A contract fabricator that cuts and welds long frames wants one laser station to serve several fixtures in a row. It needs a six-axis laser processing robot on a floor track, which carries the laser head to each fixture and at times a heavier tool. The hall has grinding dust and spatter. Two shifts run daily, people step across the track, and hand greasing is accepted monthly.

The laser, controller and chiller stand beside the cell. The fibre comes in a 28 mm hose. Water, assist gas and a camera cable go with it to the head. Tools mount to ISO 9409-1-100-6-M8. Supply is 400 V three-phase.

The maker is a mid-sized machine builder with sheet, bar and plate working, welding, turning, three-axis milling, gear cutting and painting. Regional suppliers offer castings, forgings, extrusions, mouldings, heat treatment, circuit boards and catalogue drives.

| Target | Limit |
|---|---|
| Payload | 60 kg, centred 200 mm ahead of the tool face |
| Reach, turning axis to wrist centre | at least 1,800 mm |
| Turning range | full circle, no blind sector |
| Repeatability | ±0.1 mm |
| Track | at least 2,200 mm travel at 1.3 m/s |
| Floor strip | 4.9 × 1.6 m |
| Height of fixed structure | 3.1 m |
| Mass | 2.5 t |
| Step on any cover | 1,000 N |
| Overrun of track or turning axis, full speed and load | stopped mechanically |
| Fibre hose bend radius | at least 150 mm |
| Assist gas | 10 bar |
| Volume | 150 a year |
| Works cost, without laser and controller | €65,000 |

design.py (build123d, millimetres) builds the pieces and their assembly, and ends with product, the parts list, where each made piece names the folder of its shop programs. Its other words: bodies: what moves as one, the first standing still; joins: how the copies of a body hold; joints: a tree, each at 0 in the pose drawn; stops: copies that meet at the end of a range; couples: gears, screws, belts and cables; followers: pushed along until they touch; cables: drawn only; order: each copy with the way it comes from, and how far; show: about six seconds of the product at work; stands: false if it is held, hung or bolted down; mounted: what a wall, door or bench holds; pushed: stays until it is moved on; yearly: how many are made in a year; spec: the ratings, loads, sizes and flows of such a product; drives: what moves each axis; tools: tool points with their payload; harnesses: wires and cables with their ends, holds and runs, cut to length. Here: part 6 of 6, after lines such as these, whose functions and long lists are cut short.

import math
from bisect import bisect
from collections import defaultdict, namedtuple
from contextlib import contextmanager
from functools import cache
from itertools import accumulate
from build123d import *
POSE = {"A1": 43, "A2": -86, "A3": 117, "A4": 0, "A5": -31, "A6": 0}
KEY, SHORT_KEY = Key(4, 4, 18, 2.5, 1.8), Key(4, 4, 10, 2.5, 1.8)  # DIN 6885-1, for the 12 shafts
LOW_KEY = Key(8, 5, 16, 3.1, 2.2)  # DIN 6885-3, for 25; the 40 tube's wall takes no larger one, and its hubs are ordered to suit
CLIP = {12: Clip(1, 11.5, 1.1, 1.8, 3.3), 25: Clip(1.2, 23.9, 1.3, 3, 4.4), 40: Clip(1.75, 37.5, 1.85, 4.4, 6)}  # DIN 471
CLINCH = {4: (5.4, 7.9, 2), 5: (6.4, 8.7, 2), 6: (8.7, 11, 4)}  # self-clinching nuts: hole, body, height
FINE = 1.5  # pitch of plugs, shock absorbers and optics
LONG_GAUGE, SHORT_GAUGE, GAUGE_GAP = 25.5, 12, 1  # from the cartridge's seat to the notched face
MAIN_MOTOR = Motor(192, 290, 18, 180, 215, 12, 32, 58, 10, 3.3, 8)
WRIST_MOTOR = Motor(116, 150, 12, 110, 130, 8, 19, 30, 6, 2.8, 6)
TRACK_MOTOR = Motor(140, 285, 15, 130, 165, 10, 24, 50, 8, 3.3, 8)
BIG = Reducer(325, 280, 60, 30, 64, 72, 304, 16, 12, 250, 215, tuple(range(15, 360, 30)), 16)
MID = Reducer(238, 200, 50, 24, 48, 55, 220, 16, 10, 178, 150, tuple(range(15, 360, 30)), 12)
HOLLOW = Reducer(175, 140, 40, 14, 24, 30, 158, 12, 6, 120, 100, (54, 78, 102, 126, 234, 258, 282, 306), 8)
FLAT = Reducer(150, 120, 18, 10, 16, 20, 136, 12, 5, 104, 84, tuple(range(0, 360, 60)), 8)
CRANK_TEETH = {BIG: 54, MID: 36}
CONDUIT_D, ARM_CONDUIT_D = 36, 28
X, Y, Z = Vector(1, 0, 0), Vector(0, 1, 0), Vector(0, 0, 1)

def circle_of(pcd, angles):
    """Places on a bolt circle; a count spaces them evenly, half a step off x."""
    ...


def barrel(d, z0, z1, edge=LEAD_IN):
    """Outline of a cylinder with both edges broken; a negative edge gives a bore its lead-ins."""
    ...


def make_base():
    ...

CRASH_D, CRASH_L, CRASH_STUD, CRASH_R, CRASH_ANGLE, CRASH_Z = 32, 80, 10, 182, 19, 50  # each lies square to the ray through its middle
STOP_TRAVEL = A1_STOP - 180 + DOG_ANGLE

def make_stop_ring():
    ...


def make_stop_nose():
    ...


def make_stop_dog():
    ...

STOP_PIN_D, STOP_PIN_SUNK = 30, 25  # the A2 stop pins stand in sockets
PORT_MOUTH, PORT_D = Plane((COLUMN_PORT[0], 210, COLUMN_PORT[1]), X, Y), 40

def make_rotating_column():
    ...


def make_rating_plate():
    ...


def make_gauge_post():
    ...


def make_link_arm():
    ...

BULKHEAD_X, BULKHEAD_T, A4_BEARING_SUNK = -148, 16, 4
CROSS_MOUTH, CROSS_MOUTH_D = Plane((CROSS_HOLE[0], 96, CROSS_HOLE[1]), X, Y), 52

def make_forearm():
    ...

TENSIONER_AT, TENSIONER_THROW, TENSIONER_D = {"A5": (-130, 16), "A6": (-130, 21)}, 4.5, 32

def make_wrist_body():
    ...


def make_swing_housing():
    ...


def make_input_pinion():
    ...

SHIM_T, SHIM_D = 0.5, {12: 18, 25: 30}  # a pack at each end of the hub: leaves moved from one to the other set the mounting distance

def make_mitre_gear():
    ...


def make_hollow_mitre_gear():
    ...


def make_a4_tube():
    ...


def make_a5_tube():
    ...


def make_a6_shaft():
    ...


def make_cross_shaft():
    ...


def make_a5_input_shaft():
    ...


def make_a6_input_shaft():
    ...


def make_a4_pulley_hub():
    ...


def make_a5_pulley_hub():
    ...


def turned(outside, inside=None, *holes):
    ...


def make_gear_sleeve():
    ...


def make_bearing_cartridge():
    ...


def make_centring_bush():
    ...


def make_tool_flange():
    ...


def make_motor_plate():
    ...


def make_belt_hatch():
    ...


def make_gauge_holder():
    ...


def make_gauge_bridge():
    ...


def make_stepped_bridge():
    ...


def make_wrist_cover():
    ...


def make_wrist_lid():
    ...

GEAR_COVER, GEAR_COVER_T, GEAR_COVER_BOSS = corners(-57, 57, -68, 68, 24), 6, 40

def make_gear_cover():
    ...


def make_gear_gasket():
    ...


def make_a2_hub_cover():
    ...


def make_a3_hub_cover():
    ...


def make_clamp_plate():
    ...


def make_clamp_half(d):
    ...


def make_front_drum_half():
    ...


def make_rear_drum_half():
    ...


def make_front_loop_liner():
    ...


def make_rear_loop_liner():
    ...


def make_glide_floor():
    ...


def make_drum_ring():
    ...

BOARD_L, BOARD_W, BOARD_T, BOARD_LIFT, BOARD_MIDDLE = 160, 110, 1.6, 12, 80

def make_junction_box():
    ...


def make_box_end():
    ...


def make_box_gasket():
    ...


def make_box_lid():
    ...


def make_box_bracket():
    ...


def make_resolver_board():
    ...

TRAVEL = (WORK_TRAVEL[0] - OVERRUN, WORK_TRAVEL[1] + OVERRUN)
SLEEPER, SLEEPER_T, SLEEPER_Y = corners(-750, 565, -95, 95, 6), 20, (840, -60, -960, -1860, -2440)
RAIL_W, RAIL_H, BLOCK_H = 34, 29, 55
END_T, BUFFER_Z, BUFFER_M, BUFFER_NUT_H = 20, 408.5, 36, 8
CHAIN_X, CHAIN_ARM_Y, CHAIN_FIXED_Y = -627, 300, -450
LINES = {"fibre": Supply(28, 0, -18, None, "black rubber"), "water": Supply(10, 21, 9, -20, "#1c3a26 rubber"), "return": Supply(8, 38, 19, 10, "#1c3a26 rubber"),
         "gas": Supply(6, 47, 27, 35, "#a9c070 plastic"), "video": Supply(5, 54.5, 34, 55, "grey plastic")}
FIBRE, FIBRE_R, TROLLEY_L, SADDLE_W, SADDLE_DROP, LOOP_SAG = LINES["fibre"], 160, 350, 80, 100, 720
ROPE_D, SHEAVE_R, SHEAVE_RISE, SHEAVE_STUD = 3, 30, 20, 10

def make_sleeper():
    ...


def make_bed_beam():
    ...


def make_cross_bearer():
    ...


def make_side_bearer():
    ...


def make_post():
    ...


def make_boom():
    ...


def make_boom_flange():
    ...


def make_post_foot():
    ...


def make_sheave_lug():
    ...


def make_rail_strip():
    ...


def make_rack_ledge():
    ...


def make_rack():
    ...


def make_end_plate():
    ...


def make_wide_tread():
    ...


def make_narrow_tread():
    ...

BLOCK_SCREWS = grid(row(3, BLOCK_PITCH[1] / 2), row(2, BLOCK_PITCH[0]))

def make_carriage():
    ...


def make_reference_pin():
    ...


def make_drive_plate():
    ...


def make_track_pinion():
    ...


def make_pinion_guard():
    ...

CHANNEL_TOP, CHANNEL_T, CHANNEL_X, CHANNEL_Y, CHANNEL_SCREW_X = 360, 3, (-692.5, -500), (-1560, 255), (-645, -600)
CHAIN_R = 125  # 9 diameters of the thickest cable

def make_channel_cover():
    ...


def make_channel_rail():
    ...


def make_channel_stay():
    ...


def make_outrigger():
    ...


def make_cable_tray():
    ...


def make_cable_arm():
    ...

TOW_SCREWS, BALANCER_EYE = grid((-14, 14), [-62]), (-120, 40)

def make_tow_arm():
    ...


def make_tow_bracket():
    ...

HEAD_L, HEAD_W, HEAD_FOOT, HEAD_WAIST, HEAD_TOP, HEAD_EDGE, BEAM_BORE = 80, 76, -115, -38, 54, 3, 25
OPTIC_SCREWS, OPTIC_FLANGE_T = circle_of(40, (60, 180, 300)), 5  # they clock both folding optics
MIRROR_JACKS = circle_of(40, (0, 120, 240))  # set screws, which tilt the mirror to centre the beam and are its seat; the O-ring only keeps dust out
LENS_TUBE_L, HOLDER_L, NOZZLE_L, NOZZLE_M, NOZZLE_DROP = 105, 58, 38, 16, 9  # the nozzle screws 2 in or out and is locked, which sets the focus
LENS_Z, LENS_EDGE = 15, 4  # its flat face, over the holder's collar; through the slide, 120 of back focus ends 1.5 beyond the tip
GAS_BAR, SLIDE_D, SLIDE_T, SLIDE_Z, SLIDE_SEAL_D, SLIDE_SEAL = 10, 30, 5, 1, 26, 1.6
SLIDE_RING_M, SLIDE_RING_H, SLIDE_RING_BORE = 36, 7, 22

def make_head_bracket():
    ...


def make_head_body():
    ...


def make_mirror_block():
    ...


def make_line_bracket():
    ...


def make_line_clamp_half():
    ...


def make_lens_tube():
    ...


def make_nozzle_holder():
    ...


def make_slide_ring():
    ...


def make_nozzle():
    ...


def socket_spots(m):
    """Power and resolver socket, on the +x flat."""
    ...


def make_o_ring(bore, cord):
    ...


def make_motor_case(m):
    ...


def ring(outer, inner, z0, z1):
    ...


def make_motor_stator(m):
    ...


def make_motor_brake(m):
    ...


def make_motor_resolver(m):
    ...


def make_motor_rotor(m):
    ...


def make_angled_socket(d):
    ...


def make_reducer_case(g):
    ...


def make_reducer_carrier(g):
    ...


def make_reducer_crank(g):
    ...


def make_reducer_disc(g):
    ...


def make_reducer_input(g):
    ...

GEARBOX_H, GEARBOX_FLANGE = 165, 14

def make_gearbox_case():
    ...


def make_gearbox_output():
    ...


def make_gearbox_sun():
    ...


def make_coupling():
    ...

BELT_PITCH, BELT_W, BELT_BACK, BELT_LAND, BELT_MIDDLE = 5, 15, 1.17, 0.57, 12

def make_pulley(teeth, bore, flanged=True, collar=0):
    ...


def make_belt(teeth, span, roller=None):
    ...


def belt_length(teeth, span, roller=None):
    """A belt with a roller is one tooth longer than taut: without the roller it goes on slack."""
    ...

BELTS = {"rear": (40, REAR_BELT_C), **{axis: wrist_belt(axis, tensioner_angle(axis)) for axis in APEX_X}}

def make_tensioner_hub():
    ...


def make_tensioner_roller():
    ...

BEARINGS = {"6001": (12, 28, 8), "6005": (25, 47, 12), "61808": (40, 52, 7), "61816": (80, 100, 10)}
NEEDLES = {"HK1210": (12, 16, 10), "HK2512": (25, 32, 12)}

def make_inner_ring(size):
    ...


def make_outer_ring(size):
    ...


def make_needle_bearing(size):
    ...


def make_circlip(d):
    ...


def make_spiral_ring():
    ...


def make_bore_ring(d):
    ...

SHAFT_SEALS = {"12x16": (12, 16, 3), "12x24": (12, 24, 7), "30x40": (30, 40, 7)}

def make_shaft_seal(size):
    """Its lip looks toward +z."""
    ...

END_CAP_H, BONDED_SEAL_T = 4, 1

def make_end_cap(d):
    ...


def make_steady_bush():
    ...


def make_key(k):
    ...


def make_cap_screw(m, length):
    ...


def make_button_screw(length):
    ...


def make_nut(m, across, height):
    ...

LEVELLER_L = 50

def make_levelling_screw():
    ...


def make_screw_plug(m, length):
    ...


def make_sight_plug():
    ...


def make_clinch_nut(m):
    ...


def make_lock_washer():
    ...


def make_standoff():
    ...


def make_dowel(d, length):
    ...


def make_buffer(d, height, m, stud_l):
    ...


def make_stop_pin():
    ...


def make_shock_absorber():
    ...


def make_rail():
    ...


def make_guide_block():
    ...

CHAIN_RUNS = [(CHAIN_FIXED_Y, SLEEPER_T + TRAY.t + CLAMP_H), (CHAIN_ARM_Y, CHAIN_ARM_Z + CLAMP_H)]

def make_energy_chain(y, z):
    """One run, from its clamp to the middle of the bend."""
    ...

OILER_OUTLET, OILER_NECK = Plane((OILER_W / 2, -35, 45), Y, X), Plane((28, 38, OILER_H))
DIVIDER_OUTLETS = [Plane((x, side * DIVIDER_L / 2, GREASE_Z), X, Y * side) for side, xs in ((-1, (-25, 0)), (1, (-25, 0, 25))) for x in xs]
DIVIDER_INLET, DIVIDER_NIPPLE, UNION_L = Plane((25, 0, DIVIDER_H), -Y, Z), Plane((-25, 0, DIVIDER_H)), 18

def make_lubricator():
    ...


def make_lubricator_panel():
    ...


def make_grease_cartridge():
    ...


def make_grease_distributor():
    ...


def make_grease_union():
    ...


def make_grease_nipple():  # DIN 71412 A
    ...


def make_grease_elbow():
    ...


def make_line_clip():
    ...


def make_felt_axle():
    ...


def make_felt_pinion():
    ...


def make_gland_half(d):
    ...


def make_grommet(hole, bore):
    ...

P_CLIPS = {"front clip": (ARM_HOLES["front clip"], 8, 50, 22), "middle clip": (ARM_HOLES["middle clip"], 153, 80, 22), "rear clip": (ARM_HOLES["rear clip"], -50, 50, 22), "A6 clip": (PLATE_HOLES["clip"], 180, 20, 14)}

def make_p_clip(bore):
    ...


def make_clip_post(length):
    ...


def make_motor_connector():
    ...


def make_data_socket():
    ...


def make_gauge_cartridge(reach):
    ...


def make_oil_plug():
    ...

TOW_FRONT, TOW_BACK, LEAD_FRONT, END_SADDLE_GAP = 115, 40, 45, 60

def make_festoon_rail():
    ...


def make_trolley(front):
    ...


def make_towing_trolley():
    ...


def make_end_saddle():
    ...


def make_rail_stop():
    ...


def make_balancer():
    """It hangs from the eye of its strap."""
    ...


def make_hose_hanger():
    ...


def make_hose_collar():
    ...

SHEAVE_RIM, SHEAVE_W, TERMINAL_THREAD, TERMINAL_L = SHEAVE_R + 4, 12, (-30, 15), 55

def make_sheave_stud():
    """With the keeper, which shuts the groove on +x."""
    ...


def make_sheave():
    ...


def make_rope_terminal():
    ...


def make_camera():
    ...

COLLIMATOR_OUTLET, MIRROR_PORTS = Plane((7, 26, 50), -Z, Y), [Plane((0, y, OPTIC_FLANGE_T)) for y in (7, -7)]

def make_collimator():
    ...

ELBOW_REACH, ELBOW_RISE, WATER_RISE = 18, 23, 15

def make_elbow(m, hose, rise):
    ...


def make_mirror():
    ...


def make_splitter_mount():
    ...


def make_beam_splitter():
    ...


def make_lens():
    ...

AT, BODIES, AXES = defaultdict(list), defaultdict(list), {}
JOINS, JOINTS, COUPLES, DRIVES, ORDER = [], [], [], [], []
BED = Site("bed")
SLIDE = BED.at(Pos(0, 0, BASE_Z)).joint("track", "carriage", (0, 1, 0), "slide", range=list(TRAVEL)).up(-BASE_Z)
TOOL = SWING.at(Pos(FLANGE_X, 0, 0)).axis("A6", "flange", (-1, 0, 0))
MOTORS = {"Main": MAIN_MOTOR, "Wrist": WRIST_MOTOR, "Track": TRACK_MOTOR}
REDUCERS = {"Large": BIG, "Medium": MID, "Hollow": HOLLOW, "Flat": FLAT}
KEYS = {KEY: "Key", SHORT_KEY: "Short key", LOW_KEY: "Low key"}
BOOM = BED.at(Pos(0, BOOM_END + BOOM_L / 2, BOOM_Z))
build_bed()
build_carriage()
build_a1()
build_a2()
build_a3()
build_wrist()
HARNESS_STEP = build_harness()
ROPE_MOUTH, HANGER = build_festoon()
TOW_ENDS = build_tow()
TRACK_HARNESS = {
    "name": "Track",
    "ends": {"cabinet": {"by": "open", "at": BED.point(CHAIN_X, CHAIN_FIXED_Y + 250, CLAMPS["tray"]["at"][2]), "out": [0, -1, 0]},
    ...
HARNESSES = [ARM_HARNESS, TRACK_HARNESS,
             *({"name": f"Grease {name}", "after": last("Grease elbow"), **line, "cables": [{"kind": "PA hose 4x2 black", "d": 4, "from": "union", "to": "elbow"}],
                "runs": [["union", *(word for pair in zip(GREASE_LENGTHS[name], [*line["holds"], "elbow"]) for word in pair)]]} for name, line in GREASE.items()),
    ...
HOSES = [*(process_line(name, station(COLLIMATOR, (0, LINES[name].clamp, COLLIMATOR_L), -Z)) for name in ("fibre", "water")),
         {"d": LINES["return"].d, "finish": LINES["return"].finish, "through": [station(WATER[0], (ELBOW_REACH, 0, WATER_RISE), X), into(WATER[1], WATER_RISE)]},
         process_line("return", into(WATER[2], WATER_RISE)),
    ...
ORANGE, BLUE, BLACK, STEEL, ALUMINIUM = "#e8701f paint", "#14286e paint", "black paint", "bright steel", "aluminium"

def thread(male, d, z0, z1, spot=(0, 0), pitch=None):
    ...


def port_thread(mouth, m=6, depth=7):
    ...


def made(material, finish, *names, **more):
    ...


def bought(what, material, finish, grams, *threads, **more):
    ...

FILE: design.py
def motor_parts(size, what, grams):
    m = MOTORS[size]
    ports = [{"male": False, "d": 16, "pitch": 1, "from": [x, y, z], "to": [x - 7, y, z]} for x, y, z in socket_spots(m)]
    parts = {"case": ("aluminium", BLACK, *ports), "stator": ("electrical steel and copper", "copper"), "rotor": ("steel", STEEL, thread(False, m.centre_m, m.shaft_l, m.shaft_l - 18)),
             "brake": ("steel", "blackened steel"), "resolver": ("steel", STEEL), **{f"{use} socket": ("zinc", "black plastic", thread(True, 16, 0, -6, pitch=1)) for use in ("power", "resolver")}}
    return {f"{size} motor {part}": bought(f"{what}, with 24 V brake and resolver", *rest[:2], g, *rest[2:]) for (part, rest), g in zip(parts.items(), grams)}


def reducer_parts(size, what, grams):
    g = REDUCERS[size]
    parts = {"case": [], "carrier": [thread(False, g.out_m, g.out, g.out - 2 * g.out_m, spot) for spot in circle_of(g.out_pcd, g.out_angles)], **dict.fromkeys(("crank", "disc") if g in CRANK_TEETH else ["input"], [])}
    return {f"{size} reducer {part}": bought(what, "steel", "blackened steel", weight, *threads) for (part, threads), weight in zip(parts.items(), grams)}


GEARBOX, GUIDE, FESTOON = "planetary gearbox size 120, ratio 16, 250 Nm, 400 Nm peak", "profile rail and carriage 35, long, 3600 long, 60.2 kN, sealed grease port on top", "festoon set: C-rail 40 x 40 with buffered cable trolleys and end clamp for saddles 292 across, towing trolley and end stop"
FELT, SPLITTER = "felt lubricating pinion, module 3, 17 teeth, on a drilled axle M8", "dichroic beam splitter plate at 45 degrees in a flanged mount, 25 across"
DISPENSER, HANGER_SET, SHEAVE = "battery-driven metering grease dispenser with keypad, outlet M8", "swivel hose hanger with split clamping collar 48", "rope sheave 68 for rope 3, on ball bearings, with stud M8 and keeper"
PIECES = {
    **made("ductile iron", ORANGE, "Base", "Rotating column", "Link arm"),
    **made("aluminium A356", ORANGE, "Forearm", "Wrist body", "Swing housing", "Wrist cover"),
    **made("aluminium 6061-T6", ORANGE, "Motor plate", "Gear cover"),
    **made("aluminium 5052-H32", ORANGE, "A2 hub cover", "A3 hub cover", "Belt hatch", "Wrist lid"),
    **made("aluminium 5052-H32", ALUMINIUM, "Rating plate"),
    **made("case-hardening steel 16MnCr5", STEEL, "Input pinion", "Mitre gear", "Hollow mitre gear", "Track pinion"),
    **made("hardened shaft steel", STEEL, "A4 tube", "A5 tube", "A6 shaft", "Cross shaft", "A5 input shaft", "A6 input shaft"),
    **made("steel C45", STEEL, "A4 pulley hub", "A5 pulley hub", "Gear sleeve", "Bearing cartridge", "Tool flange", "Rack", "Centring bush", "Gauge holder", "Gauge bridge", "Stepped bridge"),
    **made("steel C45", STEEL, "Reference pin", threads=[thread(True, 6, -2, -10)]),
    **made("steel C45", "blackened steel", "Gauge post"),
    **made("structural steel S355", BLACK, "Stop ring", "Stop nose", "Stop dog"),
    **made("card", "grey plastic", "Gear gasket"),  # oil-proof gasket paper
    **made("foam", "black rubber", "Box gasket"),  # closed-cell EPDM
    **made("FR4", "green plastic", "Resolver board"),
    **made("acetal (POM)", "black plastic", "Clamp half", "Arm clamp half"),
    **made("PET", "white plastic", "Front loop liner", "Rear loop liner", "Glide floor"),
    **made("steel DC01", BLACK, "Front drum half", "Rear drum half", "Junction box", "Box lid"),
    **made("mild steel S235", BLACK, "Drum ring", "Box end", "Box bracket", "Carriage", "Drive plate", "Cable arm", "Tow arm"),
    **made("mild steel S235", BLUE, "Sleeper", "Outrigger", "Bed beam", "End plate", "Cross bearer", "Side bearer", "Rail strip", "Rack ledge", "Post foot", "Post", "Boom", "Boom flange", "Sheave lug"),
    **made("mild steel S235", "#8d9088 paint", "Channel rail", "Channel stay"),
    **made("mild steel S235", "zinc steel", "Tow bracket"),
    **made("steel DC01", BLUE, "Wide tread", "Narrow tread"),
    **made("steel DC01", "#e6c81e paint", "Pinion guard"),
    **made("galvanised steel DX51D", "zinc steel", "Channel cover", "Cable tray", "Clamp plate"),
    **made("aluminium 6061-T6", ALUMINIUM, "Head bracket", "Mirror block"),
    **made("aluminium 6061-T6", ALUMINIUM, "Head body", threads=[thread(False, 36, HEAD_FOOT, HEAD_FOOT + 13, pitch=FINE)]),
    **made("aluminium 6061-T6", BLACK, "Lens tube", threads=[thread(True, 36, 3, 12, pitch=FINE), thread(False, 54, -LENS_TUBE_L, 14 - LENS_TUBE_L, pitch=FINE)]),
    **made("aluminium 6061-T6", ALUMINIUM, "Nozzle holder", threads=[thread(True, 54, 3, 10, pitch=FINE), thread(False, NOZZLE_M, -HOLDER_L, 12 - HOLDER_L, pitch=FINE),
                                                                     thread(False, SLIDE_RING_M, LENS_Z - 0.4, SLIDE_Z + SLIDE_T - 1, pitch=FINE)]),
    **made("aluminium 6061-T6", ALUMINIUM, "Slide ring", threads=[thread(True, SLIDE_RING_M, 0, SLIDE_RING_H, pitch=FINE)]),
    **made("aluminium 6061-T6", ALUMINIUM, "Line bracket", "Line clamp half"),
    **made("copper", "chrome", "Nozzle", threads=[thread(True, NOZZLE_M, 3, 17, pitch=FINE)]),
    **motor_parts("Main", "AC servomotor 400 V, 27 Nm at standstill, 4.9 kW, 3400 rpm, flange FF215, shaft seal, shaft end tapped M8 to order", (7500, 9000, 5500, 2200, 200, 110, 60)),
    **motor_parts("Wrist", "AC servomotor 400 V, 4.5 Nm at standstill, 1.5 kW, 4500 rpm, flange FF130", (2000, 2400, 1300, 600, 150, 60, 60)),
    **motor_parts("Track", "AC servomotor 400 V, 12 Nm at standstill, 3 kW, 3400 rpm, flange FF165", (4400, 5400, 3000, 1200, 180, 110, 60)),
    **reducer_parts("Large", "cycloidal reducer size 320 with main bearings and seals, ratio 157, 3130 Nm, 7800 Nm peak, two pilot holes for pins 12 in the flange", (15000, 19700, 900, 3900)),
    **reducer_parts("Medium", "cycloidal reducer size 160 with main bearings and seals, ratio 145, 1560 Nm, 3900 Nm peak", (8000, 10900, 600, 1800)),
    **reducer_parts("Hollow", "hollow-shaft strain wave reducer size 40 with crossed roller bearing and seals, ratio 80, 260 Nm, 670 Nm peak, input bored 40 with keyway 8 to order", (2900, 3000, 1000)),
    **reducer_parts("Flat", "flat strain wave reducer size 40 with crossed roller bearing and seals, ratio 80, 185 Nm, 390 Nm peak", (1200, 1500, 320)),
    "Gearbox case": bought(GEARBOX, "steel", STEEL, 9500, *(thread(False, TRACK_MOTOR.m, GEARBOX_H, GEARBOX_H - 20, spot) for spot in circle_of(TRACK_MOTOR.pcd, 4))),
    "Gearbox output": bought(GEARBOX, "steel", STEEL, 2400),
    "Gearbox sun": bought(GEARBOX, "steel", STEEL, 800),
    "Coupling": bought("clamping bellows coupling 38 x 40, bores 19 and 12 with keyways, 15 Nm", "aluminium", ALUMINIUM, 110),
    "Pulley 30": bought("timing pulley HTD 5M, 30 teeth, 15 mm belt, bore 12, keyway 4", "steel", STEEL, 240),
    **{f"Pulley 40 bore {bore}": bought(f"timing pulley HTD 5M, 40 teeth, 15 mm belt, finished to bore {bore}, keyway 8", "steel", STEEL, g) for bore, g in ((25, 380), (40, 260))},
    "Plain pulley 30": bought("timing pulley HTD 5M without flanges, 30 teeth, 15 mm belt, bore 12, keyway 4", "steel", STEEL, 220),
    "Motor pulley": bought("timing pulley HTD 5M without flanges, 40 teeth, 15 mm belt, finished to bore 25, keyway 8", "steel", STEEL, 350),
    **{f"Belt {(n := belt_length(*sizes))}": bought(f"timing belt round-tooth 5 mm, 15 wide, endless, {n} long, {n // BELT_PITCH} teeth", "rubber", "black rubber", n // 20, flexible=True) for sizes in BELTS.values()},
    **{f"Bearing {size} {part}": {"bought": f"BEARING {size}"} for size in ("6001", "6005") for part in ("inner", "outer")},
    **{f"Bearing {size} {part}": bought("thin section bearing {} x {} x {}, radial".format(*BEARINGS[size]), "bearing steel", STEEL, g) for size, g in (("61808", 17), ("61816", 75)) for part in ("inner", "outer")},
    **{f"Needle bearing {size}": bought("drawn cup needle bearing {}, {} x {} x {}".format(size, *NEEDLES[size]), "bearing steel", STEEL, g) for size, g in (("HK1210", 5), ("HK2512", 20))},
    **{f"Circlip {d}": bought(f"shaft circlip DIN 471 {d} x {c.t}, groove {c.groove} x {c.slot}", "spring steel", "blackened steel", g, flexible=True) for (d, c), g in zip(CLIP.items(), (0.5, 1.9, 6))},
    "Spiral ring": bought("single-turn spiral retaining ring 40, for a groove 37.5 x 1.85", "spring steel", "blackened steel", 5, flexible=True),
    **{f"Tensioner {part}": bought(f"eccentric belt tension roller {TENSIONER_D} x 16 on ball bearings, for M5", "steel", STEEL, 35) for part in ("hub", "roller")},
    **{name: {"bought": f"ORING {name[7:]}"} for name in AT if name.startswith("O-ring")},
    **{f"Clinch nut M{m}": {"bought": f"CLINCH M{m}"} for m in CLINCH},
    **{name: bought(f"parallel key DIN6885 A {k.w} x {k.h} x {k.length}, steel C45", "steel C45", STEEL, g) for (k, name), g in zip(KEYS.items(), (2.2, 1.2, 4.5))},
    "Bore ring 52": bought("single-turn spiral retaining ring for bore 52, groove 54.4 x 1.3", "spring steel", "blackened steel", 4, flexible=True),
    "Bore ring": bought("single-turn spiral retaining ring for bore 28, groove 29.4 x 1.3", "spring steel", "blackened steel", 1.8, flexible=True),
    **{f"Shaft seal {size}": bought("rotary shaft seal {} x {} x {}, FKM".format(*sizes), "rubber FKM", "black rubber", g) for (size, sizes), g in zip(SHAFT_SEALS.items(), (0.6, 4, 7))},
    "End cap": bought("rubber-covered sealing end cap 28 x 4, NBR", "rubber NBR", "black rubber", 4),
    "Carrier cap": bought("rubber-covered sealing end cap 24 x 4, NBR", "rubber NBR", "black rubber", 3),
    "Bonded seal": bought("self-centring bonded sealing washer for M8, 16 x 1, steel ring with NBR lip", "steel", "zinc steel", 1),
    **{f"Shim pack {d}": bought(f"shim rings {d} x {outer}, five leaves of 0.1", "spring steel", STEEL, 0.7) for d, outer in SHIM_D.items()},
    "Steady bush": bought("oil-soaked sintered bronze bush 12 x 15 x 20, sized for bonding", "sintered bronze", "brass", 8),
    "Taper plug": bought("taper screw plug DIN 906 M12 x 1.5, with sealant", "steel", "zinc steel", 8, thread(True, 12, 0, -12, pitch=FINE)),
    "Key hole plug": {"bought": "ISO4026 M6x6"},
    "Sight plug": bought("push-in blanking plug for hole 40, NBR", "rubber NBR", "black rubber", 14),
    "Levelling screw": {"bought": f"ISO4017 M16x{LEVELLER_L}"},
    **{f"Nut M{m}": {"bought": f"ISO4032 M{m}"} for m in (6, 8, 16)},
    "Washer M12": {"bought": "ISO7089 M12"},
    "Dowel 6": {"bought": "ISO2338 6x12"},
    **{name: {"bought": f"ISO4762 {name[6:]}", "finish": "blackened steel"} for name in AT if name.startswith("Screw")},  # those in the arm go in with threadlocker
    "Button screw": {"bought": "ISO7380 M6x10"},
    "Long button screw": {"bought": "ISO7380 M6x12"},
    "Lock washer": bought("serrated lock washer DIN 6798 A 5.3, under the earth lug", "spring steel", "zinc steel", 0.3),
    "Dowel 16": {"bought": "ISO2338 16x40"},
    "Dowel 12": bought("hardened dowel pin ISO 8734, 12 m6 x 40", "bearing steel", "ground steel", 35),
    "Crash buffer": bought(f"crash buffer {CRASH_D} x {CRASH_L}: aluminium crush tube under a steel head with polyurethane pad, 55 kN over 45 mm, 2450 J, stud M8", "aluminium", "black rubber", 120, thread(True, 8, 0, -CRASH_STUD)),
    "Dowel 8": {"bought": "ISO2338 8x24"},
    "Standoff": bought("board spacer M3 x 12 with stud", "brass", "brass", 2.7, thread(True, 3, 0, -6), thread(False, 3, BOARD_LIFT, BOARD_LIFT - 6)),
    "Axis buffer": bought("stop pin 40 x 30 with polyurethane sleeve, stud M16 10.9", "steel", "black rubber", 230, thread(True, 16, 0, -24)),
    "Stop pin": bought("stop pin 60 x 34: polyurethane sleeve on a tempered core and spigot of 30, stud M16", "steel", "black rubber", 450, thread(True, 16, -STOP_PIN_SUNK, -STOP_PIN_SUNK - 21)),
    "Wrist buffer": bought("polyurethane stop buffer 20 x 15 with stud M6, sealant-coated", "rubber on steel", "black rubber", 10, thread(True, 6, 0, -GEAR_COVER_T)),
    "Track buffer": bought("hydraulic emergency-stop shock absorber M36 x 1.5, stroke 50, 950 J", "steel", "blackened steel", 800, thread(True, BUFFER_M, -125, 10, pitch=FINE)),
    "Buffer nut": bought("thin lock nut M36 x 1.5 for a shock absorber", "steel", "blackened steel", 50, thread(False, BUFFER_M, 0, BUFFER_NUT_H, pitch=FINE)),
    "Rail": bought(GUIDE, "bearing steel", "ground steel", 22700),
    "Guide block": bought(GUIDE, "bearing steel", "ground steel", 1920, *(thread(False, 8, BLOCK_H, BLOCK_H - 12, spot) for spot in BLOCK_SCREWS)),
    **{f"Energy chain {run} run": bought(f"energy chain, 46 x 58 inside, radius {CHAIN_R}, 27 links with separators and end brackets", "PA6", "black plastic", g) for run, g in (("fixed", 650), ("moving", 1650))},
    "Lubricator": bought(DISPENSER, "aluminium", "#66717a paint", 1100, port_thread(OILER_OUTLET, 8, 9), port_thread(OILER_NECK, 16, 12)),
    "Lubricator panel": bought(DISPENSER, "PC", "black plastic", 10),
    "Grease cartridge": bought("screw-in grease cartridge, 60 cm3, neck M16", "PP", "black plastic", 75, thread(True, 16, 0, -10)),

    "Grease distributor": bought("progressive grease distributor block, five outlets M8", "steel", "blackened steel", 1100, *(port_thread(mouth, 8, 9) for mouth in (*DIVIDER_OUTLETS, DIVIDER_INLET, DIVIDER_NIPPLE))),
    "Grease union": bought("straight push-in grease union M8 with sealing ring, for tube 4", "brass", "nickel", 12, thread(True, 8, 0, -7)),
    "Grease nipple": bought("cone grease nipple DIN 71412 A, M8", "steel", "zinc steel", 4, thread(True, 8, 0, -5.5)),
    "Grease elbow": bought("swivel push-in grease elbow M8 with sealing ring, for tube 4", "brass", "nickel", 14, thread(True, 8, 0, -7)),
    "Line clip": bought("screw-down clip for tube 4", "PA6", "black plastic", 1.5),
    "Felt axle": bought(FELT, "steel", STEEL, 190, thread(True, 8, 0, 12)),
    "Felt pinion": bought(FELT, "felt", "grey plastic", 20),
    "Conduit gland": bought("half of a split flanged conduit gland with gasket, size 36", "PA6", "black plastic", 22),
    "Arm gland": bought("half of a split flanged conduit gland with gasket, size 28", "PA6", "black plastic", 25),
    **{f"{place} grommet": bought(f"slit cable grommet for hole {d}, NBR", "rubber NBR", "black rubber", g) for place, d, g in (("Arm", CROSS_MOUTH_D, 32), ("Cable", PORT_D, 15))},
    **{f"P-clip {bore}": bought(f"rubber-lined cable clamp DIN 3016, {bore} x 15, for M6", "galvanised steel", "zinc steel", bore) for *_, bore in P_CLIPS.values()},
    **{f"Clip post {post}": bought(f"hexagon spacer M6 x {post}, 13 across flats, with stud", "steel", "zinc steel", round(1.15 * post), thread(True, 6, 0, -10), thread(False, 6, post, post - 12)) for *_, post, _ in P_CLIPS.values()},
    "Motor connector": bought("heavy-duty modular panel connector size 24B with gasket: six clip-in motor modules 690 V 40 A with brake contacts and screen clamps, leading earth on the frame", "aluminium", "grey paint", 480),
    "Data socket": bought("panel socket M23, 12 pins, thread M20", "brass", "nickel", 70, thread(True, 20, 0, -14, pitch=FINE)),
    "Socket nut": bought("panel nut M20 x 1.5", "brass", "nickel", 8, thread(False, 20, 0, 4, pitch=FINE)),
    "Focus nut": bought(f"lock nut M{NOZZLE_M} x 1.5", "brass", "nickel", 5, thread(False, NOZZLE_M, 0, 4, pitch=FINE)),
    **{name: bought(f"mastering gauge cartridge M8 with sprung pin and cap, reach {reach}", "steel", STEEL, 40, thread(True, 8, 0, -9)) for name, reach in (("Gauge cartridge", LONG_GAUGE), ("Short gauge cartridge", SHORT_GAUGE))},
    "Oil plug": bought("sealed magnetic oil plug M12", "steel", "zinc steel", 14, thread(True, 12, 0, -12)),
    "Festoon rail": bought(FESTOON, "galvanised steel", "zinc steel", 8700),
    "Trolley": bought(FESTOON, "galvanised steel", "zinc steel", 2000),
    "Lead trolley": bought(FESTOON, "galvanised steel", "zinc steel", 1700),
    "Towing trolley": bought(FESTOON, "galvanised steel", "zinc steel", 650, *(port_thread(Plane((x, 0, z), X, -Y), 6, 10) for x, z in TOW_SCREWS)),
    "End saddle": bought(FESTOON, "galvanised steel", "zinc steel", 1500),
    "Rail stop": bought(FESTOON, "galvanised steel", "zinc steel", 150),
    "Balancer": bought("spring balancer 2 to 3 kg, rope 1.6 m, with hanging strap", "steel", "#d8cc6a paint", 650),
    "Hose hanger": bought(HANGER_SET, "PA6", "#e8a03c plastic", 120),
    "Hose collar": bought(HANGER_SET, "PA6", "black plastic", 60),
    "Sheave stud": bought(SHEAVE, "steel", "zinc steel", 55, thread(True, 8, 0, -SHEAVE_STUD)),
    "Sheave": bought(SHEAVE, "steel", "zinc steel", 270),
    "Rope terminal": bought("swaged stud terminal M6 for wire rope 3", "stainless steel", STEEL, 18, thread(True, 6, *TERMINAL_THREAD)),
    "Camera": bought("process camera with eyepiece, M32 x 1.5", "aluminium", BLACK, 300, thread(True, 32, 0, -11, pitch=FINE)),
    "Collimator": bought("water-cooled fibre collimator, f 100, M24 x 1.5", "aluminium", ALUMINIUM, 700, thread(True, 24, 0, -10, pitch=FINE), port_thread(COLLIMATOR_OUTLET)),
    "Water elbow": bought("swivel push-in elbow M6 with sealing ring, for water hose 8", "brass", "nickel", 14, thread(True, 6, 0, -5)),
    "Mirror jack": {"bought": "ISO4026 M3x8"},
    "Gas elbow": bought("long swivel push-in elbow M5 with sealing ring, for hose 6", "brass", "nickel", 12, thread(True, 5, 0, -5)),
    "Mirror": bought("water-cooled 45 degree laser mirror, 24 across, on a push-pull tilting flange, ports M6", "copper", ALUMINIUM, 190,
                     *map(port_thread, MIRROR_PORTS), *(thread(False, 3, OPTIC_FLANGE_T, 0, spot) for spot in MIRROR_JACKS)),
    "Beam splitter": bought(SPLITTER, "glass", "clear", 2),
    "Splitter mount": bought(SPLITTER, "aluminium", ALUMINIUM, 70),
    "Cover slide": bought("fused silica cover slide, 30 x 5", "glass", "clear", 8),
    "Lens": bought("fused silica focusing lens, 50 across, f 125", "glass", "clear", 24),
}


def copies(name, piece):
    return [place * piece for place in AT[name]]


if __name__ == "__main__":
    assembly = Compound(children=[
        *copies("Base", make_base()),  # Base
        *copies("Rotating column", make_rotating_column()),  # Rotating column
        *copies("Link arm", make_link_arm()),  # Link arm
        *copies("Forearm", make_forearm()),  # Forearm
        *copies("Wrist body", make_wrist_body()),  # Wrist body
        *copies("Swing housing", make_swing_housing()),  # Swing housing
        *copies("Motor plate", make_motor_plate()),  # Motor plate
        *copies("Wrist cover", make_wrist_cover()),  # Wrist cover
        *copies("Gear cover", make_gear_cover()),  # Gear cover
        *copies("A2 hub cover", make_a2_hub_cover()),  # A2 hub cover
        *copies("A3 hub cover", make_a3_hub_cover()),  # A3 hub cover
        *copies("Input pinion", make_input_pinion()),  # Input pinion
        *copies("Mitre gear", make_mitre_gear()),  # Mitre gear
        *copies("Hollow mitre gear", make_hollow_mitre_gear()),  # Hollow mitre gear
        *copies("Track pinion", make_track_pinion()),  # Track pinion
        *copies("A4 tube", make_a4_tube()),  # A4 tube
        *copies("A5 tube", make_a5_tube()),  # A5 tube
        *copies("A6 shaft", make_a6_shaft()),  # A6 shaft
        *copies("Cross shaft", make_cross_shaft()),  # Cross shaft
        *copies("A5 input shaft", make_a5_input_shaft()),  # A5 input shaft
        *copies("A6 input shaft", make_a6_input_shaft()),  # A6 input shaft
        *copies("A4 pulley hub", make_a4_pulley_hub()),  # A4 pulley hub
        *copies("A5 pulley hub", make_a5_pulley_hub()),  # A5 pulley hub
        *copies("Gear sleeve", make_gear_sleeve()),  # Gear sleeve
        *copies("Bearing cartridge", make_bearing_cartridge()),  # Bearing cartridge
        *copies("Tool flange", make_tool_flange()),  # Tool flange
        *copies("Rack", make_rack()),  # Rack
        *copies("Resolver board", make_resolver_board()),  # Resolver board
        *copies("Clamp half", make_clamp_half(CONDUIT_D)),  # Clamp half
        *copies("Arm clamp half", make_clamp_half(ARM_CONDUIT_D)),  # Arm clamp half
        *copies("Front drum half", make_front_drum_half()),  # Front drum half
        *copies("Rear drum half", make_rear_drum_half()),  # Rear drum half
        *copies("Front loop liner", make_front_loop_liner()),  # Front loop liner
        *copies("Rear loop liner", make_rear_loop_liner()),  # Rear loop liner
        *copies("Glide floor", make_glide_floor()),  # Glide floor
        *copies("Junction box", make_junction_box()),  # Junction box
        *copies("Box lid", make_box_lid()),  # Box lid
        *copies("Drum ring", make_drum_ring()),  # Drum ring
        *copies("Box bracket", make_box_bracket()),  # Box bracket
        *copies("Carriage", make_carriage()),  # Carriage
        *copies("Drive plate", make_drive_plate()),  # Drive plate
        *copies("Cable arm", make_cable_arm()),  # Cable arm
        *copies("Sleeper", make_sleeper()),  # Sleeper
        *copies("Outrigger", make_outrigger()),  # Outrigger
        *copies("Bed beam", make_bed_beam()),  # Bed beam
        *copies("End plate", make_end_plate()),  # End plate
        *copies("Cross bearer", make_cross_bearer()),  # Cross bearer
        *copies("Side bearer", make_side_bearer()),  # Side bearer
        *copies("Rail strip", make_rail_strip()),  # Rail strip
        *copies("Rack ledge", make_rack_ledge()),  # Rack ledge
        *copies("Post foot", make_post_foot()),  # Post foot
        *copies("Post", make_post()),  # Post
        *copies("Boom", make_boom()),  # Boom
        *copies("Boom flange", make_boom_flange()),  # Boom flange
        *copies("Channel stay", make_channel_stay()),  # Channel stay
        *copies("Channel rail", make_channel_rail()),  # Channel rail
        *copies("Sheave lug", make_sheave_lug()),  # Sheave lug
        *copies("Tow arm", make_tow_arm()),  # Tow arm
        *copies("Tow bracket", make_tow_bracket()),  # Tow bracket
        *copies("Wide tread", make_wide_tread()),  # Wide tread
        *copies("Narrow tread", make_narrow_tread()),  # Narrow tread
        *copies("Pinion guard", make_pinion_guard()),  # Pinion guard
        *copies("Channel cover", make_channel_cover()),  # Channel cover
        *copies("Cable tray", make_cable_tray()),  # Cable tray
        *copies("Clamp plate", make_clamp_plate()),  # Clamp plate
        *copies("Head bracket", make_head_bracket()),  # Head bracket
        *copies("Mirror block", make_mirror_block()),  # Mirror block
        *copies("Head body", make_head_body()),  # Head body
        *copies("Lens tube", make_lens_tube()),  # Lens tube
        *copies("Nozzle holder", make_nozzle_holder()),  # Nozzle holder
        *copies("Slide ring", make_slide_ring()),  # Slide ring
        *copies("Line bracket", make_line_bracket()),  # Line bracket
        *copies("Line clamp half", make_line_clamp_half()),  # Line clamp half
        *copies("Nozzle", make_nozzle()),  # Nozzle
        *copies("Stop ring", make_stop_ring()),  # Stop ring
        *copies("Stop nose", make_stop_nose()),  # Stop nose
        *copies("Stop dog", make_stop_dog()),  # Stop dog
        *copies("Belt hatch", make_belt_hatch()),  # Belt hatch
        *copies("Wrist lid", make_wrist_lid()),  # Wrist lid
        *copies("Centring bush", make_centring_bush()),  # Centring bush
        *copies("Gauge holder", make_gauge_holder()),  # Gauge holder
        *copies("Gauge bridge", make_gauge_bridge()),  # Gauge bridge
        *copies("Stepped bridge", make_stepped_bridge()),  # Stepped bridge
        *copies("Reference pin", make_reference_pin()),  # Reference pin
        *copies("Gauge post", make_gauge_post()),  # Gauge post
        *copies("Rating plate", make_rating_plate()),  # Rating plate
        *copies("Gear gasket", make_gear_gasket()),  # Gear gasket
        *copies("Box gasket", make_box_gasket()),  # Box gasket
        *copies("Box end", make_box_end()),  # Box end
        *copies("Main motor case", make_motor_case(MAIN_MOTOR)),  # Main motor case
        *copies("Main motor stator", make_motor_stator(MAIN_MOTOR)),  # Main motor stator
        *copies("Main motor rotor", make_motor_rotor(MAIN_MOTOR)),  # Main motor rotor
        *copies("Main motor brake", make_motor_brake(MAIN_MOTOR)),  # Main motor brake
        *copies("Main motor resolver", make_motor_resolver(MAIN_MOTOR)),  # Main motor resolver
        *copies("Main motor power socket", make_angled_socket(28)),  # Main motor power socket
        *copies("Main motor resolver socket", make_angled_socket(22)),  # Main motor resolver socket
        *copies("Wrist motor case", make_motor_case(WRIST_MOTOR)),  # Wrist motor case
        *copies("Wrist motor stator", make_motor_stator(WRIST_MOTOR)),  # Wrist motor stator
        *copies("Wrist motor rotor", make_motor_rotor(WRIST_MOTOR)),  # Wrist motor rotor
        *copies("Wrist motor brake", make_motor_brake(WRIST_MOTOR)),  # Wrist motor brake
        *copies("Wrist motor resolver", make_motor_resolver(WRIST_MOTOR)),  # Wrist motor resolver
        *copies("Wrist motor power socket", make_angled_socket(22)),  # Wrist motor power socket
        *copies("Wrist motor resolver socket", make_angled_socket(22)),  # Wrist motor resolver socket
        *copies("Track motor case", make_motor_case(TRACK_MOTOR)),  # Track motor case
        *copies("Track motor stator", make_motor_stator(TRACK_MOTOR)),  # Track motor stator
        *copies("Track motor rotor", make_motor_rotor(TRACK_MOTOR)),  # Track motor rotor
        *copies("Track motor brake", make_motor_brake(TRACK_MOTOR)),  # Track motor brake
        *copies("Track motor resolver", make_motor_resolver(TRACK_MOTOR)),  # Track motor resolver
        *copies("Track motor power socket", make_angled_socket(28)),  # Track motor power socket
        *copies("Track motor resolver socket", make_angled_socket(22)),  # Track motor resolver socket
        *copies("Large reducer case", make_reducer_case(BIG)),  # Large reducer case
        *copies("Large reducer carrier", make_reducer_carrier(BIG)),  # Large reducer carrier
        *copies("Large reducer crank", make_reducer_crank(BIG)),  # Large reducer crank
        *copies("Large reducer disc", make_reducer_disc(BIG)),  # Large reducer disc
        *copies("Medium reducer case", make_reducer_case(MID)),  # Medium reducer case
        *copies("Medium reducer carrier", make_reducer_carrier(MID)),  # Medium reducer carrier
        *copies("Medium reducer crank", make_reducer_crank(MID)),  # Medium reducer crank
        *copies("Medium reducer disc", make_reducer_disc(MID)),  # Medium reducer disc
        *copies("Hollow reducer case", make_reducer_case(HOLLOW)),  # Hollow reducer case
        *copies("Hollow reducer carrier", make_reducer_carrier(HOLLOW)),  # Hollow reducer carrier
        *copies("Hollow reducer input", make_reducer_input(HOLLOW)),  # Hollow reducer input
        *copies("Flat reducer case", make_reducer_case(FLAT)),  # Flat reducer case
        *copies("Flat reducer carrier", make_reducer_carrier(FLAT)),  # Flat reducer carrier
        *copies("Flat reducer input", make_reducer_input(FLAT)),  # Flat reducer input
        *copies("Gearbox case", make_gearbox_case()),  # Gearbox case
        *copies("Gearbox output", make_gearbox_output()),  # Gearbox output
        *copies("Gearbox sun", make_gearbox_sun()),  # Gearbox sun
        *copies("Coupling", make_coupling()),  # Coupling
        *copies("Pulley 30", make_pulley(30, 12)),  # Pulley 30
        *copies("Plain pulley 30", make_pulley(30, 12, False)),  # Plain pulley 30
        *copies("Pulley 40 bore 25", make_pulley(40, 25)),  # Pulley 40 bore 25
        *copies("Pulley 40 bore 40", make_pulley(40, 40, collar=A4_BEARING_SUNK)),  # Pulley 40 bore 40
        *copies("Belt 460", make_belt(*BELTS["rear"])),  # Belt 460
        *copies("Belt 685", make_belt(*BELTS["A5"])),  # Belt 685
        *copies("Belt 555", make_belt(*BELTS["A6"])),  # Belt 555
        *copies("Bearing 6001 inner", make_inner_ring("6001")),  # Bearing 6001 inner
        *copies("Bearing 6001 outer", make_outer_ring("6001")),  # Bearing 6001 outer
        *copies("Bearing 6005 inner", make_inner_ring("6005")),  # Bearing 6005 inner
        *copies("Bearing 6005 outer", make_outer_ring("6005")),  # Bearing 6005 outer
        *copies("Bearing 61808 inner", make_inner_ring("61808")),  # Bearing 61808 inner
        *copies("Bearing 61808 outer", make_outer_ring("61808")),  # Bearing 61808 outer
        *copies("Bearing 61816 inner", make_inner_ring("61816")),  # Bearing 61816 inner
        *copies("Bearing 61816 outer", make_outer_ring("61816")),  # Bearing 61816 outer
        *copies("Needle bearing HK1210", make_needle_bearing("HK1210")),  # Needle bearing HK1210
        *copies("Needle bearing HK2512", make_needle_bearing("HK2512")),  # Needle bearing HK2512
        *copies("Circlip 12", make_circlip(12)),  # Circlip 12
        *copies("Circlip 25", make_circlip(25)),  # Circlip 25
        *copies("Circlip 40", make_circlip(40)),  # Circlip 40
        *copies("Spiral ring", make_spiral_ring()),  # Spiral ring
        *copies("Tensioner hub", make_tensioner_hub()),  # Tensioner hub
        *copies("Tensioner roller", make_tensioner_roller()),  # Tensioner roller
        *copies("O-ring 275x3", make_o_ring(275, 3)),  # O-ring 275x3
        *copies("O-ring 174x3", make_o_ring(174, 3)),  # O-ring 174x3
        *copies("O-ring 53x3", make_o_ring(53, 3)),  # O-ring 53x3
        *copies("O-ring 30x3", make_o_ring(30, 3)),  # O-ring 30x3
        *copies("O-ring 25x3", make_o_ring(25, 3)),  # O-ring 25x3
        *copies("O-ring 21x1.5", make_o_ring(21, 1.5)),  # O-ring 21x1.5
        *copies("O-ring 195x3", make_o_ring(195, 3)),  # O-ring 195x3
        *copies("O-ring 135x3", make_o_ring(135, 3)),  # O-ring 135x3
        *copies("O-ring 115x3", make_o_ring(115, 3)),  # O-ring 115x3
        *copies("O-ring 22x2", make_o_ring(22, 2)),  # O-ring 22x2
        *copies("Clinch nut M4", make_clinch_nut(4)),  # Clinch nut M4
        *copies("Clinch nut M5", make_clinch_nut(5)),  # Clinch nut M5
        *copies("Clinch nut M6", make_clinch_nut(6)),  # Clinch nut M6
        *copies("Key", make_key(KEY)),  # Key
        *copies("Short key", make_key(SHORT_KEY)),  # Short key
        *copies("Low key", make_key(LOW_KEY)),  # Low key
        *copies("Motor pulley", make_pulley(40, 25, False)),  # Motor pulley
        *copies("Bore ring", make_bore_ring(28)),  # Bore ring
        *copies("Bore ring 52", make_bore_ring(52)),  # Bore ring 52
        *copies("Shaft seal 12x16", make_shaft_seal("12x16")),  # Shaft seal 12x16
        *copies("Shaft seal 12x24", make_shaft_seal("12x24")),  # Shaft seal 12x24
        *copies("Shaft seal 30x40", make_shaft_seal("30x40")),  # Shaft seal 30x40
        *copies("End cap", make_end_cap(28)),  # End cap
        *copies("Shim pack 12", ring(SHIM_D[12], 12.1, 0, SHIM_T)),  # Shim pack 12
        *copies("Shim pack 25", ring(SHIM_D[25], 25.1, 0, SHIM_T)),  # Shim pack 25
        *copies("Bonded seal", ring(16, 8, 0, BONDED_SEAL_T)),  # Bonded seal
        *copies("Carrier cap", make_end_cap(24.1)),  # Carrier cap
        *copies("Steady bush", make_steady_bush()),  # Steady bush
        *copies("Taper plug", make_screw_plug(12, 12)),  # Taper plug
        *copies("Key hole plug", make_screw_plug(6, 6)),  # Key hole plug
        *copies("Sight plug", make_sight_plug()),  # Sight plug
        *copies("Levelling screw", make_levelling_screw()),  # Levelling screw
        *copies("Nut M6", make_nut(6, 10, 5.2)),  # Nut M6
        *copies("Nut M8", make_nut(8, 13, 6.8)),  # Nut M8
        *copies("Nut M16", make_nut(16, 24, 14.8)),  # Nut M16
        *copies("Washer M12", ring(24, 13, 0, 2.5)),  # Washer M12
        *copies("Dowel 6", make_dowel(6, 12)),  # Dowel 6
        *copies("Button screw", make_button_screw(10)),  # Button screw
        *copies("Long button screw", make_button_screw(12)),  # Long button screw
        *copies("Lock washer", make_lock_washer()),  # Lock washer
        *copies("Dowel 16", make_dowel(16, 40)),  # Dowel 16
        *copies("Dowel 12", make_dowel(12, 40)),  # Dowel 12
        *copies("Dowel 8", make_dowel(8, 24)),  # Dowel 8
        *copies("Standoff", make_standoff()),  # Standoff
        *copies("Axis buffer", make_buffer(40, 30, 16, 24)),  # Axis buffer
        *copies("Crash buffer", make_buffer(CRASH_D, CRASH_L, 8, CRASH_STUD)),  # Crash buffer
        *copies("Stop pin", make_stop_pin()),  # Stop pin
        *copies("Wrist buffer", make_buffer(20, 15, 6, GEAR_COVER_T)),  # Wrist buffer
        *copies("Track buffer", make_shock_absorber()),  # Track buffer
        *copies("Buffer nut", make_nut(BUFFER_M, 46, BUFFER_NUT_H)),  # Buffer nut
        *copies("Grease elbow", make_grease_elbow()),  # Grease elbow
        *copies("Line clip", make_line_clip()),  # Line clip
        *copies("Felt axle", make_felt_axle()),  # Felt axle
        *copies("Felt pinion", make_felt_pinion()),  # Felt pinion
        *copies("Rail", make_rail()),  # Rail
        *copies("Guide block", make_guide_block()),  # Guide block
        *copies("Energy chain fixed run", make_energy_chain(*CHAIN_RUNS[0])),  # Energy chain fixed run
        *copies("Energy chain moving run", make_energy_chain(*CHAIN_RUNS[1])),  # Energy chain moving run
        *copies("Lubricator", make_lubricator()),  # Lubricator
        *copies("Lubricator panel", make_lubricator_panel()),  # Lubricator panel
        *copies("Grease cartridge", make_grease_cartridge()),  # Grease cartridge
        *copies("Grease distributor", make_grease_distributor()),  # Grease distributor
        *copies("Grease union", make_grease_union()),  # Grease union
        *copies("Grease nipple", make_grease_nipple()),  # Grease nipple
        *copies("Conduit gland", make_gland_half(CONDUIT_D)),  # Conduit gland
        *copies("Arm gland", make_gland_half(ARM_CONDUIT_D)),  # Arm gland
        *copies("Arm grommet", make_grommet(CROSS_MOUTH_D, ARM_CONDUIT_D + 4)),  # Arm grommet
        *copies("Cable grommet", make_grommet(PORT_D, 30)),  # Cable grommet
        *copies("P-clip 14", make_p_clip(14)),  # P-clip 14
        *copies("P-clip 22", make_p_clip(22)),  # P-clip 22
        *copies("Clip post 20", make_clip_post(20)),  # Clip post 20
        *copies("Clip post 50", make_clip_post(50)),  # Clip post 50
        *copies("Clip post 80", make_clip_post(80)),  # Clip post 80
        *copies("Motor connector", make_motor_connector()),  # Motor connector
        *copies("Data socket", make_data_socket()),  # Data socket
        *copies("Socket nut", make_nut(20, 25, 4)),  # Socket nut
        *copies("Focus nut", make_nut(NOZZLE_M, 19, 4)),  # Focus nut
        *copies("Gauge cartridge", make_gauge_cartridge(LONG_GAUGE)),  # Gauge cartridge
        *copies("Short gauge cartridge", make_gauge_cartridge(SHORT_GAUGE)),  # Short gauge cartridge
        *copies("Oil plug", make_oil_plug()),  # Oil plug
        *copies("Festoon rail", make_festoon_rail()),  # Festoon rail
        *copies("Trolley", make_trolley(TROLLEY_L / 2)),  # Trolley
        *copies("Lead trolley", make_trolley(LEAD_FRONT)),  # Lead trolley
        *copies("Towing trolley", make_towing_trolley()),  # Towing trolley
        *copies("End saddle", make_end_saddle()),  # End saddle
        *copies("Rail stop", make_rail_stop()),  # Rail stop
        *copies("Balancer", make_balancer()),  # Balancer
        *copies("Hose hanger", make_hose_hanger()),  # Hose hanger
        *copies("Hose collar", make_hose_collar()),  # Hose collar
        *copies("Sheave stud", make_sheave_stud()),  # Sheave stud
        *copies("Sheave", make_sheave()),  # Sheave
        *copies("Rope terminal", make_rope_terminal()),  # Rope terminal
        *copies("Camera", make_camera()),  # Camera
        *copies("Collimator", make_collimator()),  # Collimator
        *copies("Gas elbow", make_elbow(5, LINES["gas"].d, ELBOW_RISE)),  # Gas elbow
        *copies("Water elbow", make_elbow(6, LINES["return"].d, WATER_RISE)),  # Water elbow
        *copies("Mirror jack", make_screw_plug(3, 8)),  # Mirror jack
        *copies("Mirror", make_mirror()),  # Mirror
        *copies("Beam splitter", make_beam_splitter()),  # Beam splitter
        *copies("Lens", make_lens()),  # Lens
        *copies("Splitter mount", make_splitter_mount()),  # Splitter mount
        *copies("Cover slide", turned(barrel(SLIDE_D, 0, SLIDE_T, 0.2))),  # Cover slide
        *copies("Screw M3x5", make_cap_screw(3, 5)),  # Screw M3x5
        *copies("Screw M3x6", make_cap_screw(3, 6)),  # Screw M3x6
        *copies("Screw M3x12", make_cap_screw(3, 12)),  # Screw M3x12
        *copies("Screw M3x16", make_cap_screw(3, 16)),  # Screw M3x16
        *copies("Screw M4x8", make_cap_screw(4, 8)),  # Screw M4x8
        *copies("Screw M4x10", make_cap_screw(4, 10)),  # Screw M4x10
        *copies("Screw M4x16", make_cap_screw(4, 16)),  # Screw M4x16
        *copies("Screw M4x20", make_cap_screw(4, 20)),  # Screw M4x20
        *copies("Screw M4x25", make_cap_screw(4, 25)),  # Screw M4x25
        *copies("Screw M4x60", make_cap_screw(4, 60)),  # Screw M4x60
        *copies("Screw M5x8", make_cap_screw(5, 8)),  # Screw M5x8
        *copies("Screw M5x16", make_cap_screw(5, 16)),  # Screw M5x16
        *copies("Screw M5x20", make_cap_screw(5, 20)),  # Screw M5x20
        *copies("Screw M5x30", make_cap_screw(5, 30)),  # Screw M5x30
        *copies("Screw M5x45", make_cap_screw(5, 45)),  # Screw M5x45
        *copies("Screw M5x65", make_cap_screw(5, 65)),  # Screw M5x65
        *copies("Screw M6x12", make_cap_screw(6, 12)),  # Screw M6x12
        *copies("Screw M6x16", make_cap_screw(6, 16)),  # Screw M6x16
        *copies("Screw M6x25", make_cap_screw(6, 25)),  # Screw M6x25
        *copies("Screw M6x70", make_cap_screw(6, 70)),  # Screw M6x70
        *copies("Screw M6x80", make_cap_screw(6, 80)),  # Screw M6x80
        *copies("Screw M8x16", make_cap_screw(8, 16)),  # Screw M8x16
        *copies("Screw M8x20", make_cap_screw(8, 20)),  # Screw M8x20
        *copies("Screw M8x25", make_cap_screw(8, 25)),  # Screw M8x25
        *copies("Screw M8x35", make_cap_screw(8, 35)),  # Screw M8x35
        *copies("Screw M8x40", make_cap_screw(8, 40)),  # Screw M8x40
        *copies("Screw M8x45", make_cap_screw(8, 45)),  # Screw M8x45
        *copies("Screw M8x150", make_cap_screw(8, 150)),  # Screw M8x150
        *copies("Screw M10x25", make_cap_screw(10, 25)),  # Screw M10x25
        *copies("Screw M10x30", make_cap_screw(10, 30)),  # Screw M10x30
        *copies("Screw M10x45", make_cap_screw(10, 45)),  # Screw M10x45
        *copies("Screw M12x30", make_cap_screw(12, 30)),  # Screw M12x30
        *copies("Screw M12x35", make_cap_screw(12, 35)),  # Screw M12x35
        *copies("Screw M12x40", make_cap_screw(12, 40)),  # Screw M12x40
        *copies("Screw M12x45", make_cap_screw(12, 45)),  # Screw M12x45
        *copies("Screw M12x50", make_cap_screw(12, 50)),  # Screw M12x50
        *copies("Screw M12x70", make_cap_screw(12, 70)),  # Screw M12x70
        *copies("Screw M16x16", make_cap_screw(16, 16)),  # Screw M16x16
        *copies("Screw M16x55", make_cap_screw(16, 55)),  # Screw M16x55
        *copies("Screw M20x45", make_cap_screw(20, 45)),  # Screw M20x45
    ])

product = {
    "name": "Six-axis laser robot on a floor track",
    "yearly": 150,
    "pieces": PIECES,
    "bodies": dict(BODIES),
    "joins": JOINS,
    "joints": JOINTS,
    # Just past their ranges A1 meets its trailing stop, A2 and A3 their stop pins, and A5 its buffers
    "stops": [{"joint": "track", "at": end, "between": ["Carriage-1", f"Track buffer-{k}"]} for end, k in zip(TRAVEL, (1, 3))]
    + [{"joint": "trolley 3", "at": end, "between": pair} for end, pair in zip(TRAVEL, (["Towing trolley-1", "Rail stop-1"], ["Trolley-1", "End saddle-1"]))]
    + [{"joint": "trailing stop", "at": end, "between": ["Stop ring-1", "Base-1"]} for end in (-STOP_TRAVEL, STOP_TRAVEL)],
    "followers": [{"joint": "trailing stop", "between": [f"Crash buffer-{k}", "Stop dog-1"], "pushed": True} for k in (1, 2)],
    "couples": COUPLES,
    "drives": DRIVES,
    "tools": [{"on": "Tool flange-1", "at": TOOL.point(), "payload_kg": 60}],
    "harnesses": HARNESSES,
    "cables": HOSES,
    "order": ORDER,
    "show": [{"move": {"A1": 35, "A2": 25, "A3": -20, "A5": -5}, "seconds": 1.5},
             {"move": {"track": -1300}, "seconds": 2, "steady": True},
             {"move": {"A1": -20, "A4": 35, "A5": 20, "A6": -50}, "seconds": 1.5},
             {"move": {"track": 0, **dict.fromkeys(POSE, 0)}, "seconds": 2}],
    "stands": False,
    "mounted": ["Post foot-1", *(f"Sleeper-{k + 1}" for k in range(len(SLEEPER_Y)))],
    "spec": {"grams": 665000 + 1250000,
             "loads": [{"in": "Nozzle holder-1", "bar": GAS_BAR}, {"on": "Channel cover-1", "newtons": 1000, "way": [0, 0, -1], "at": [CHAIN_X, CHANNEL_Y[0] + 120, CHANNEL_TOP]}]},
}
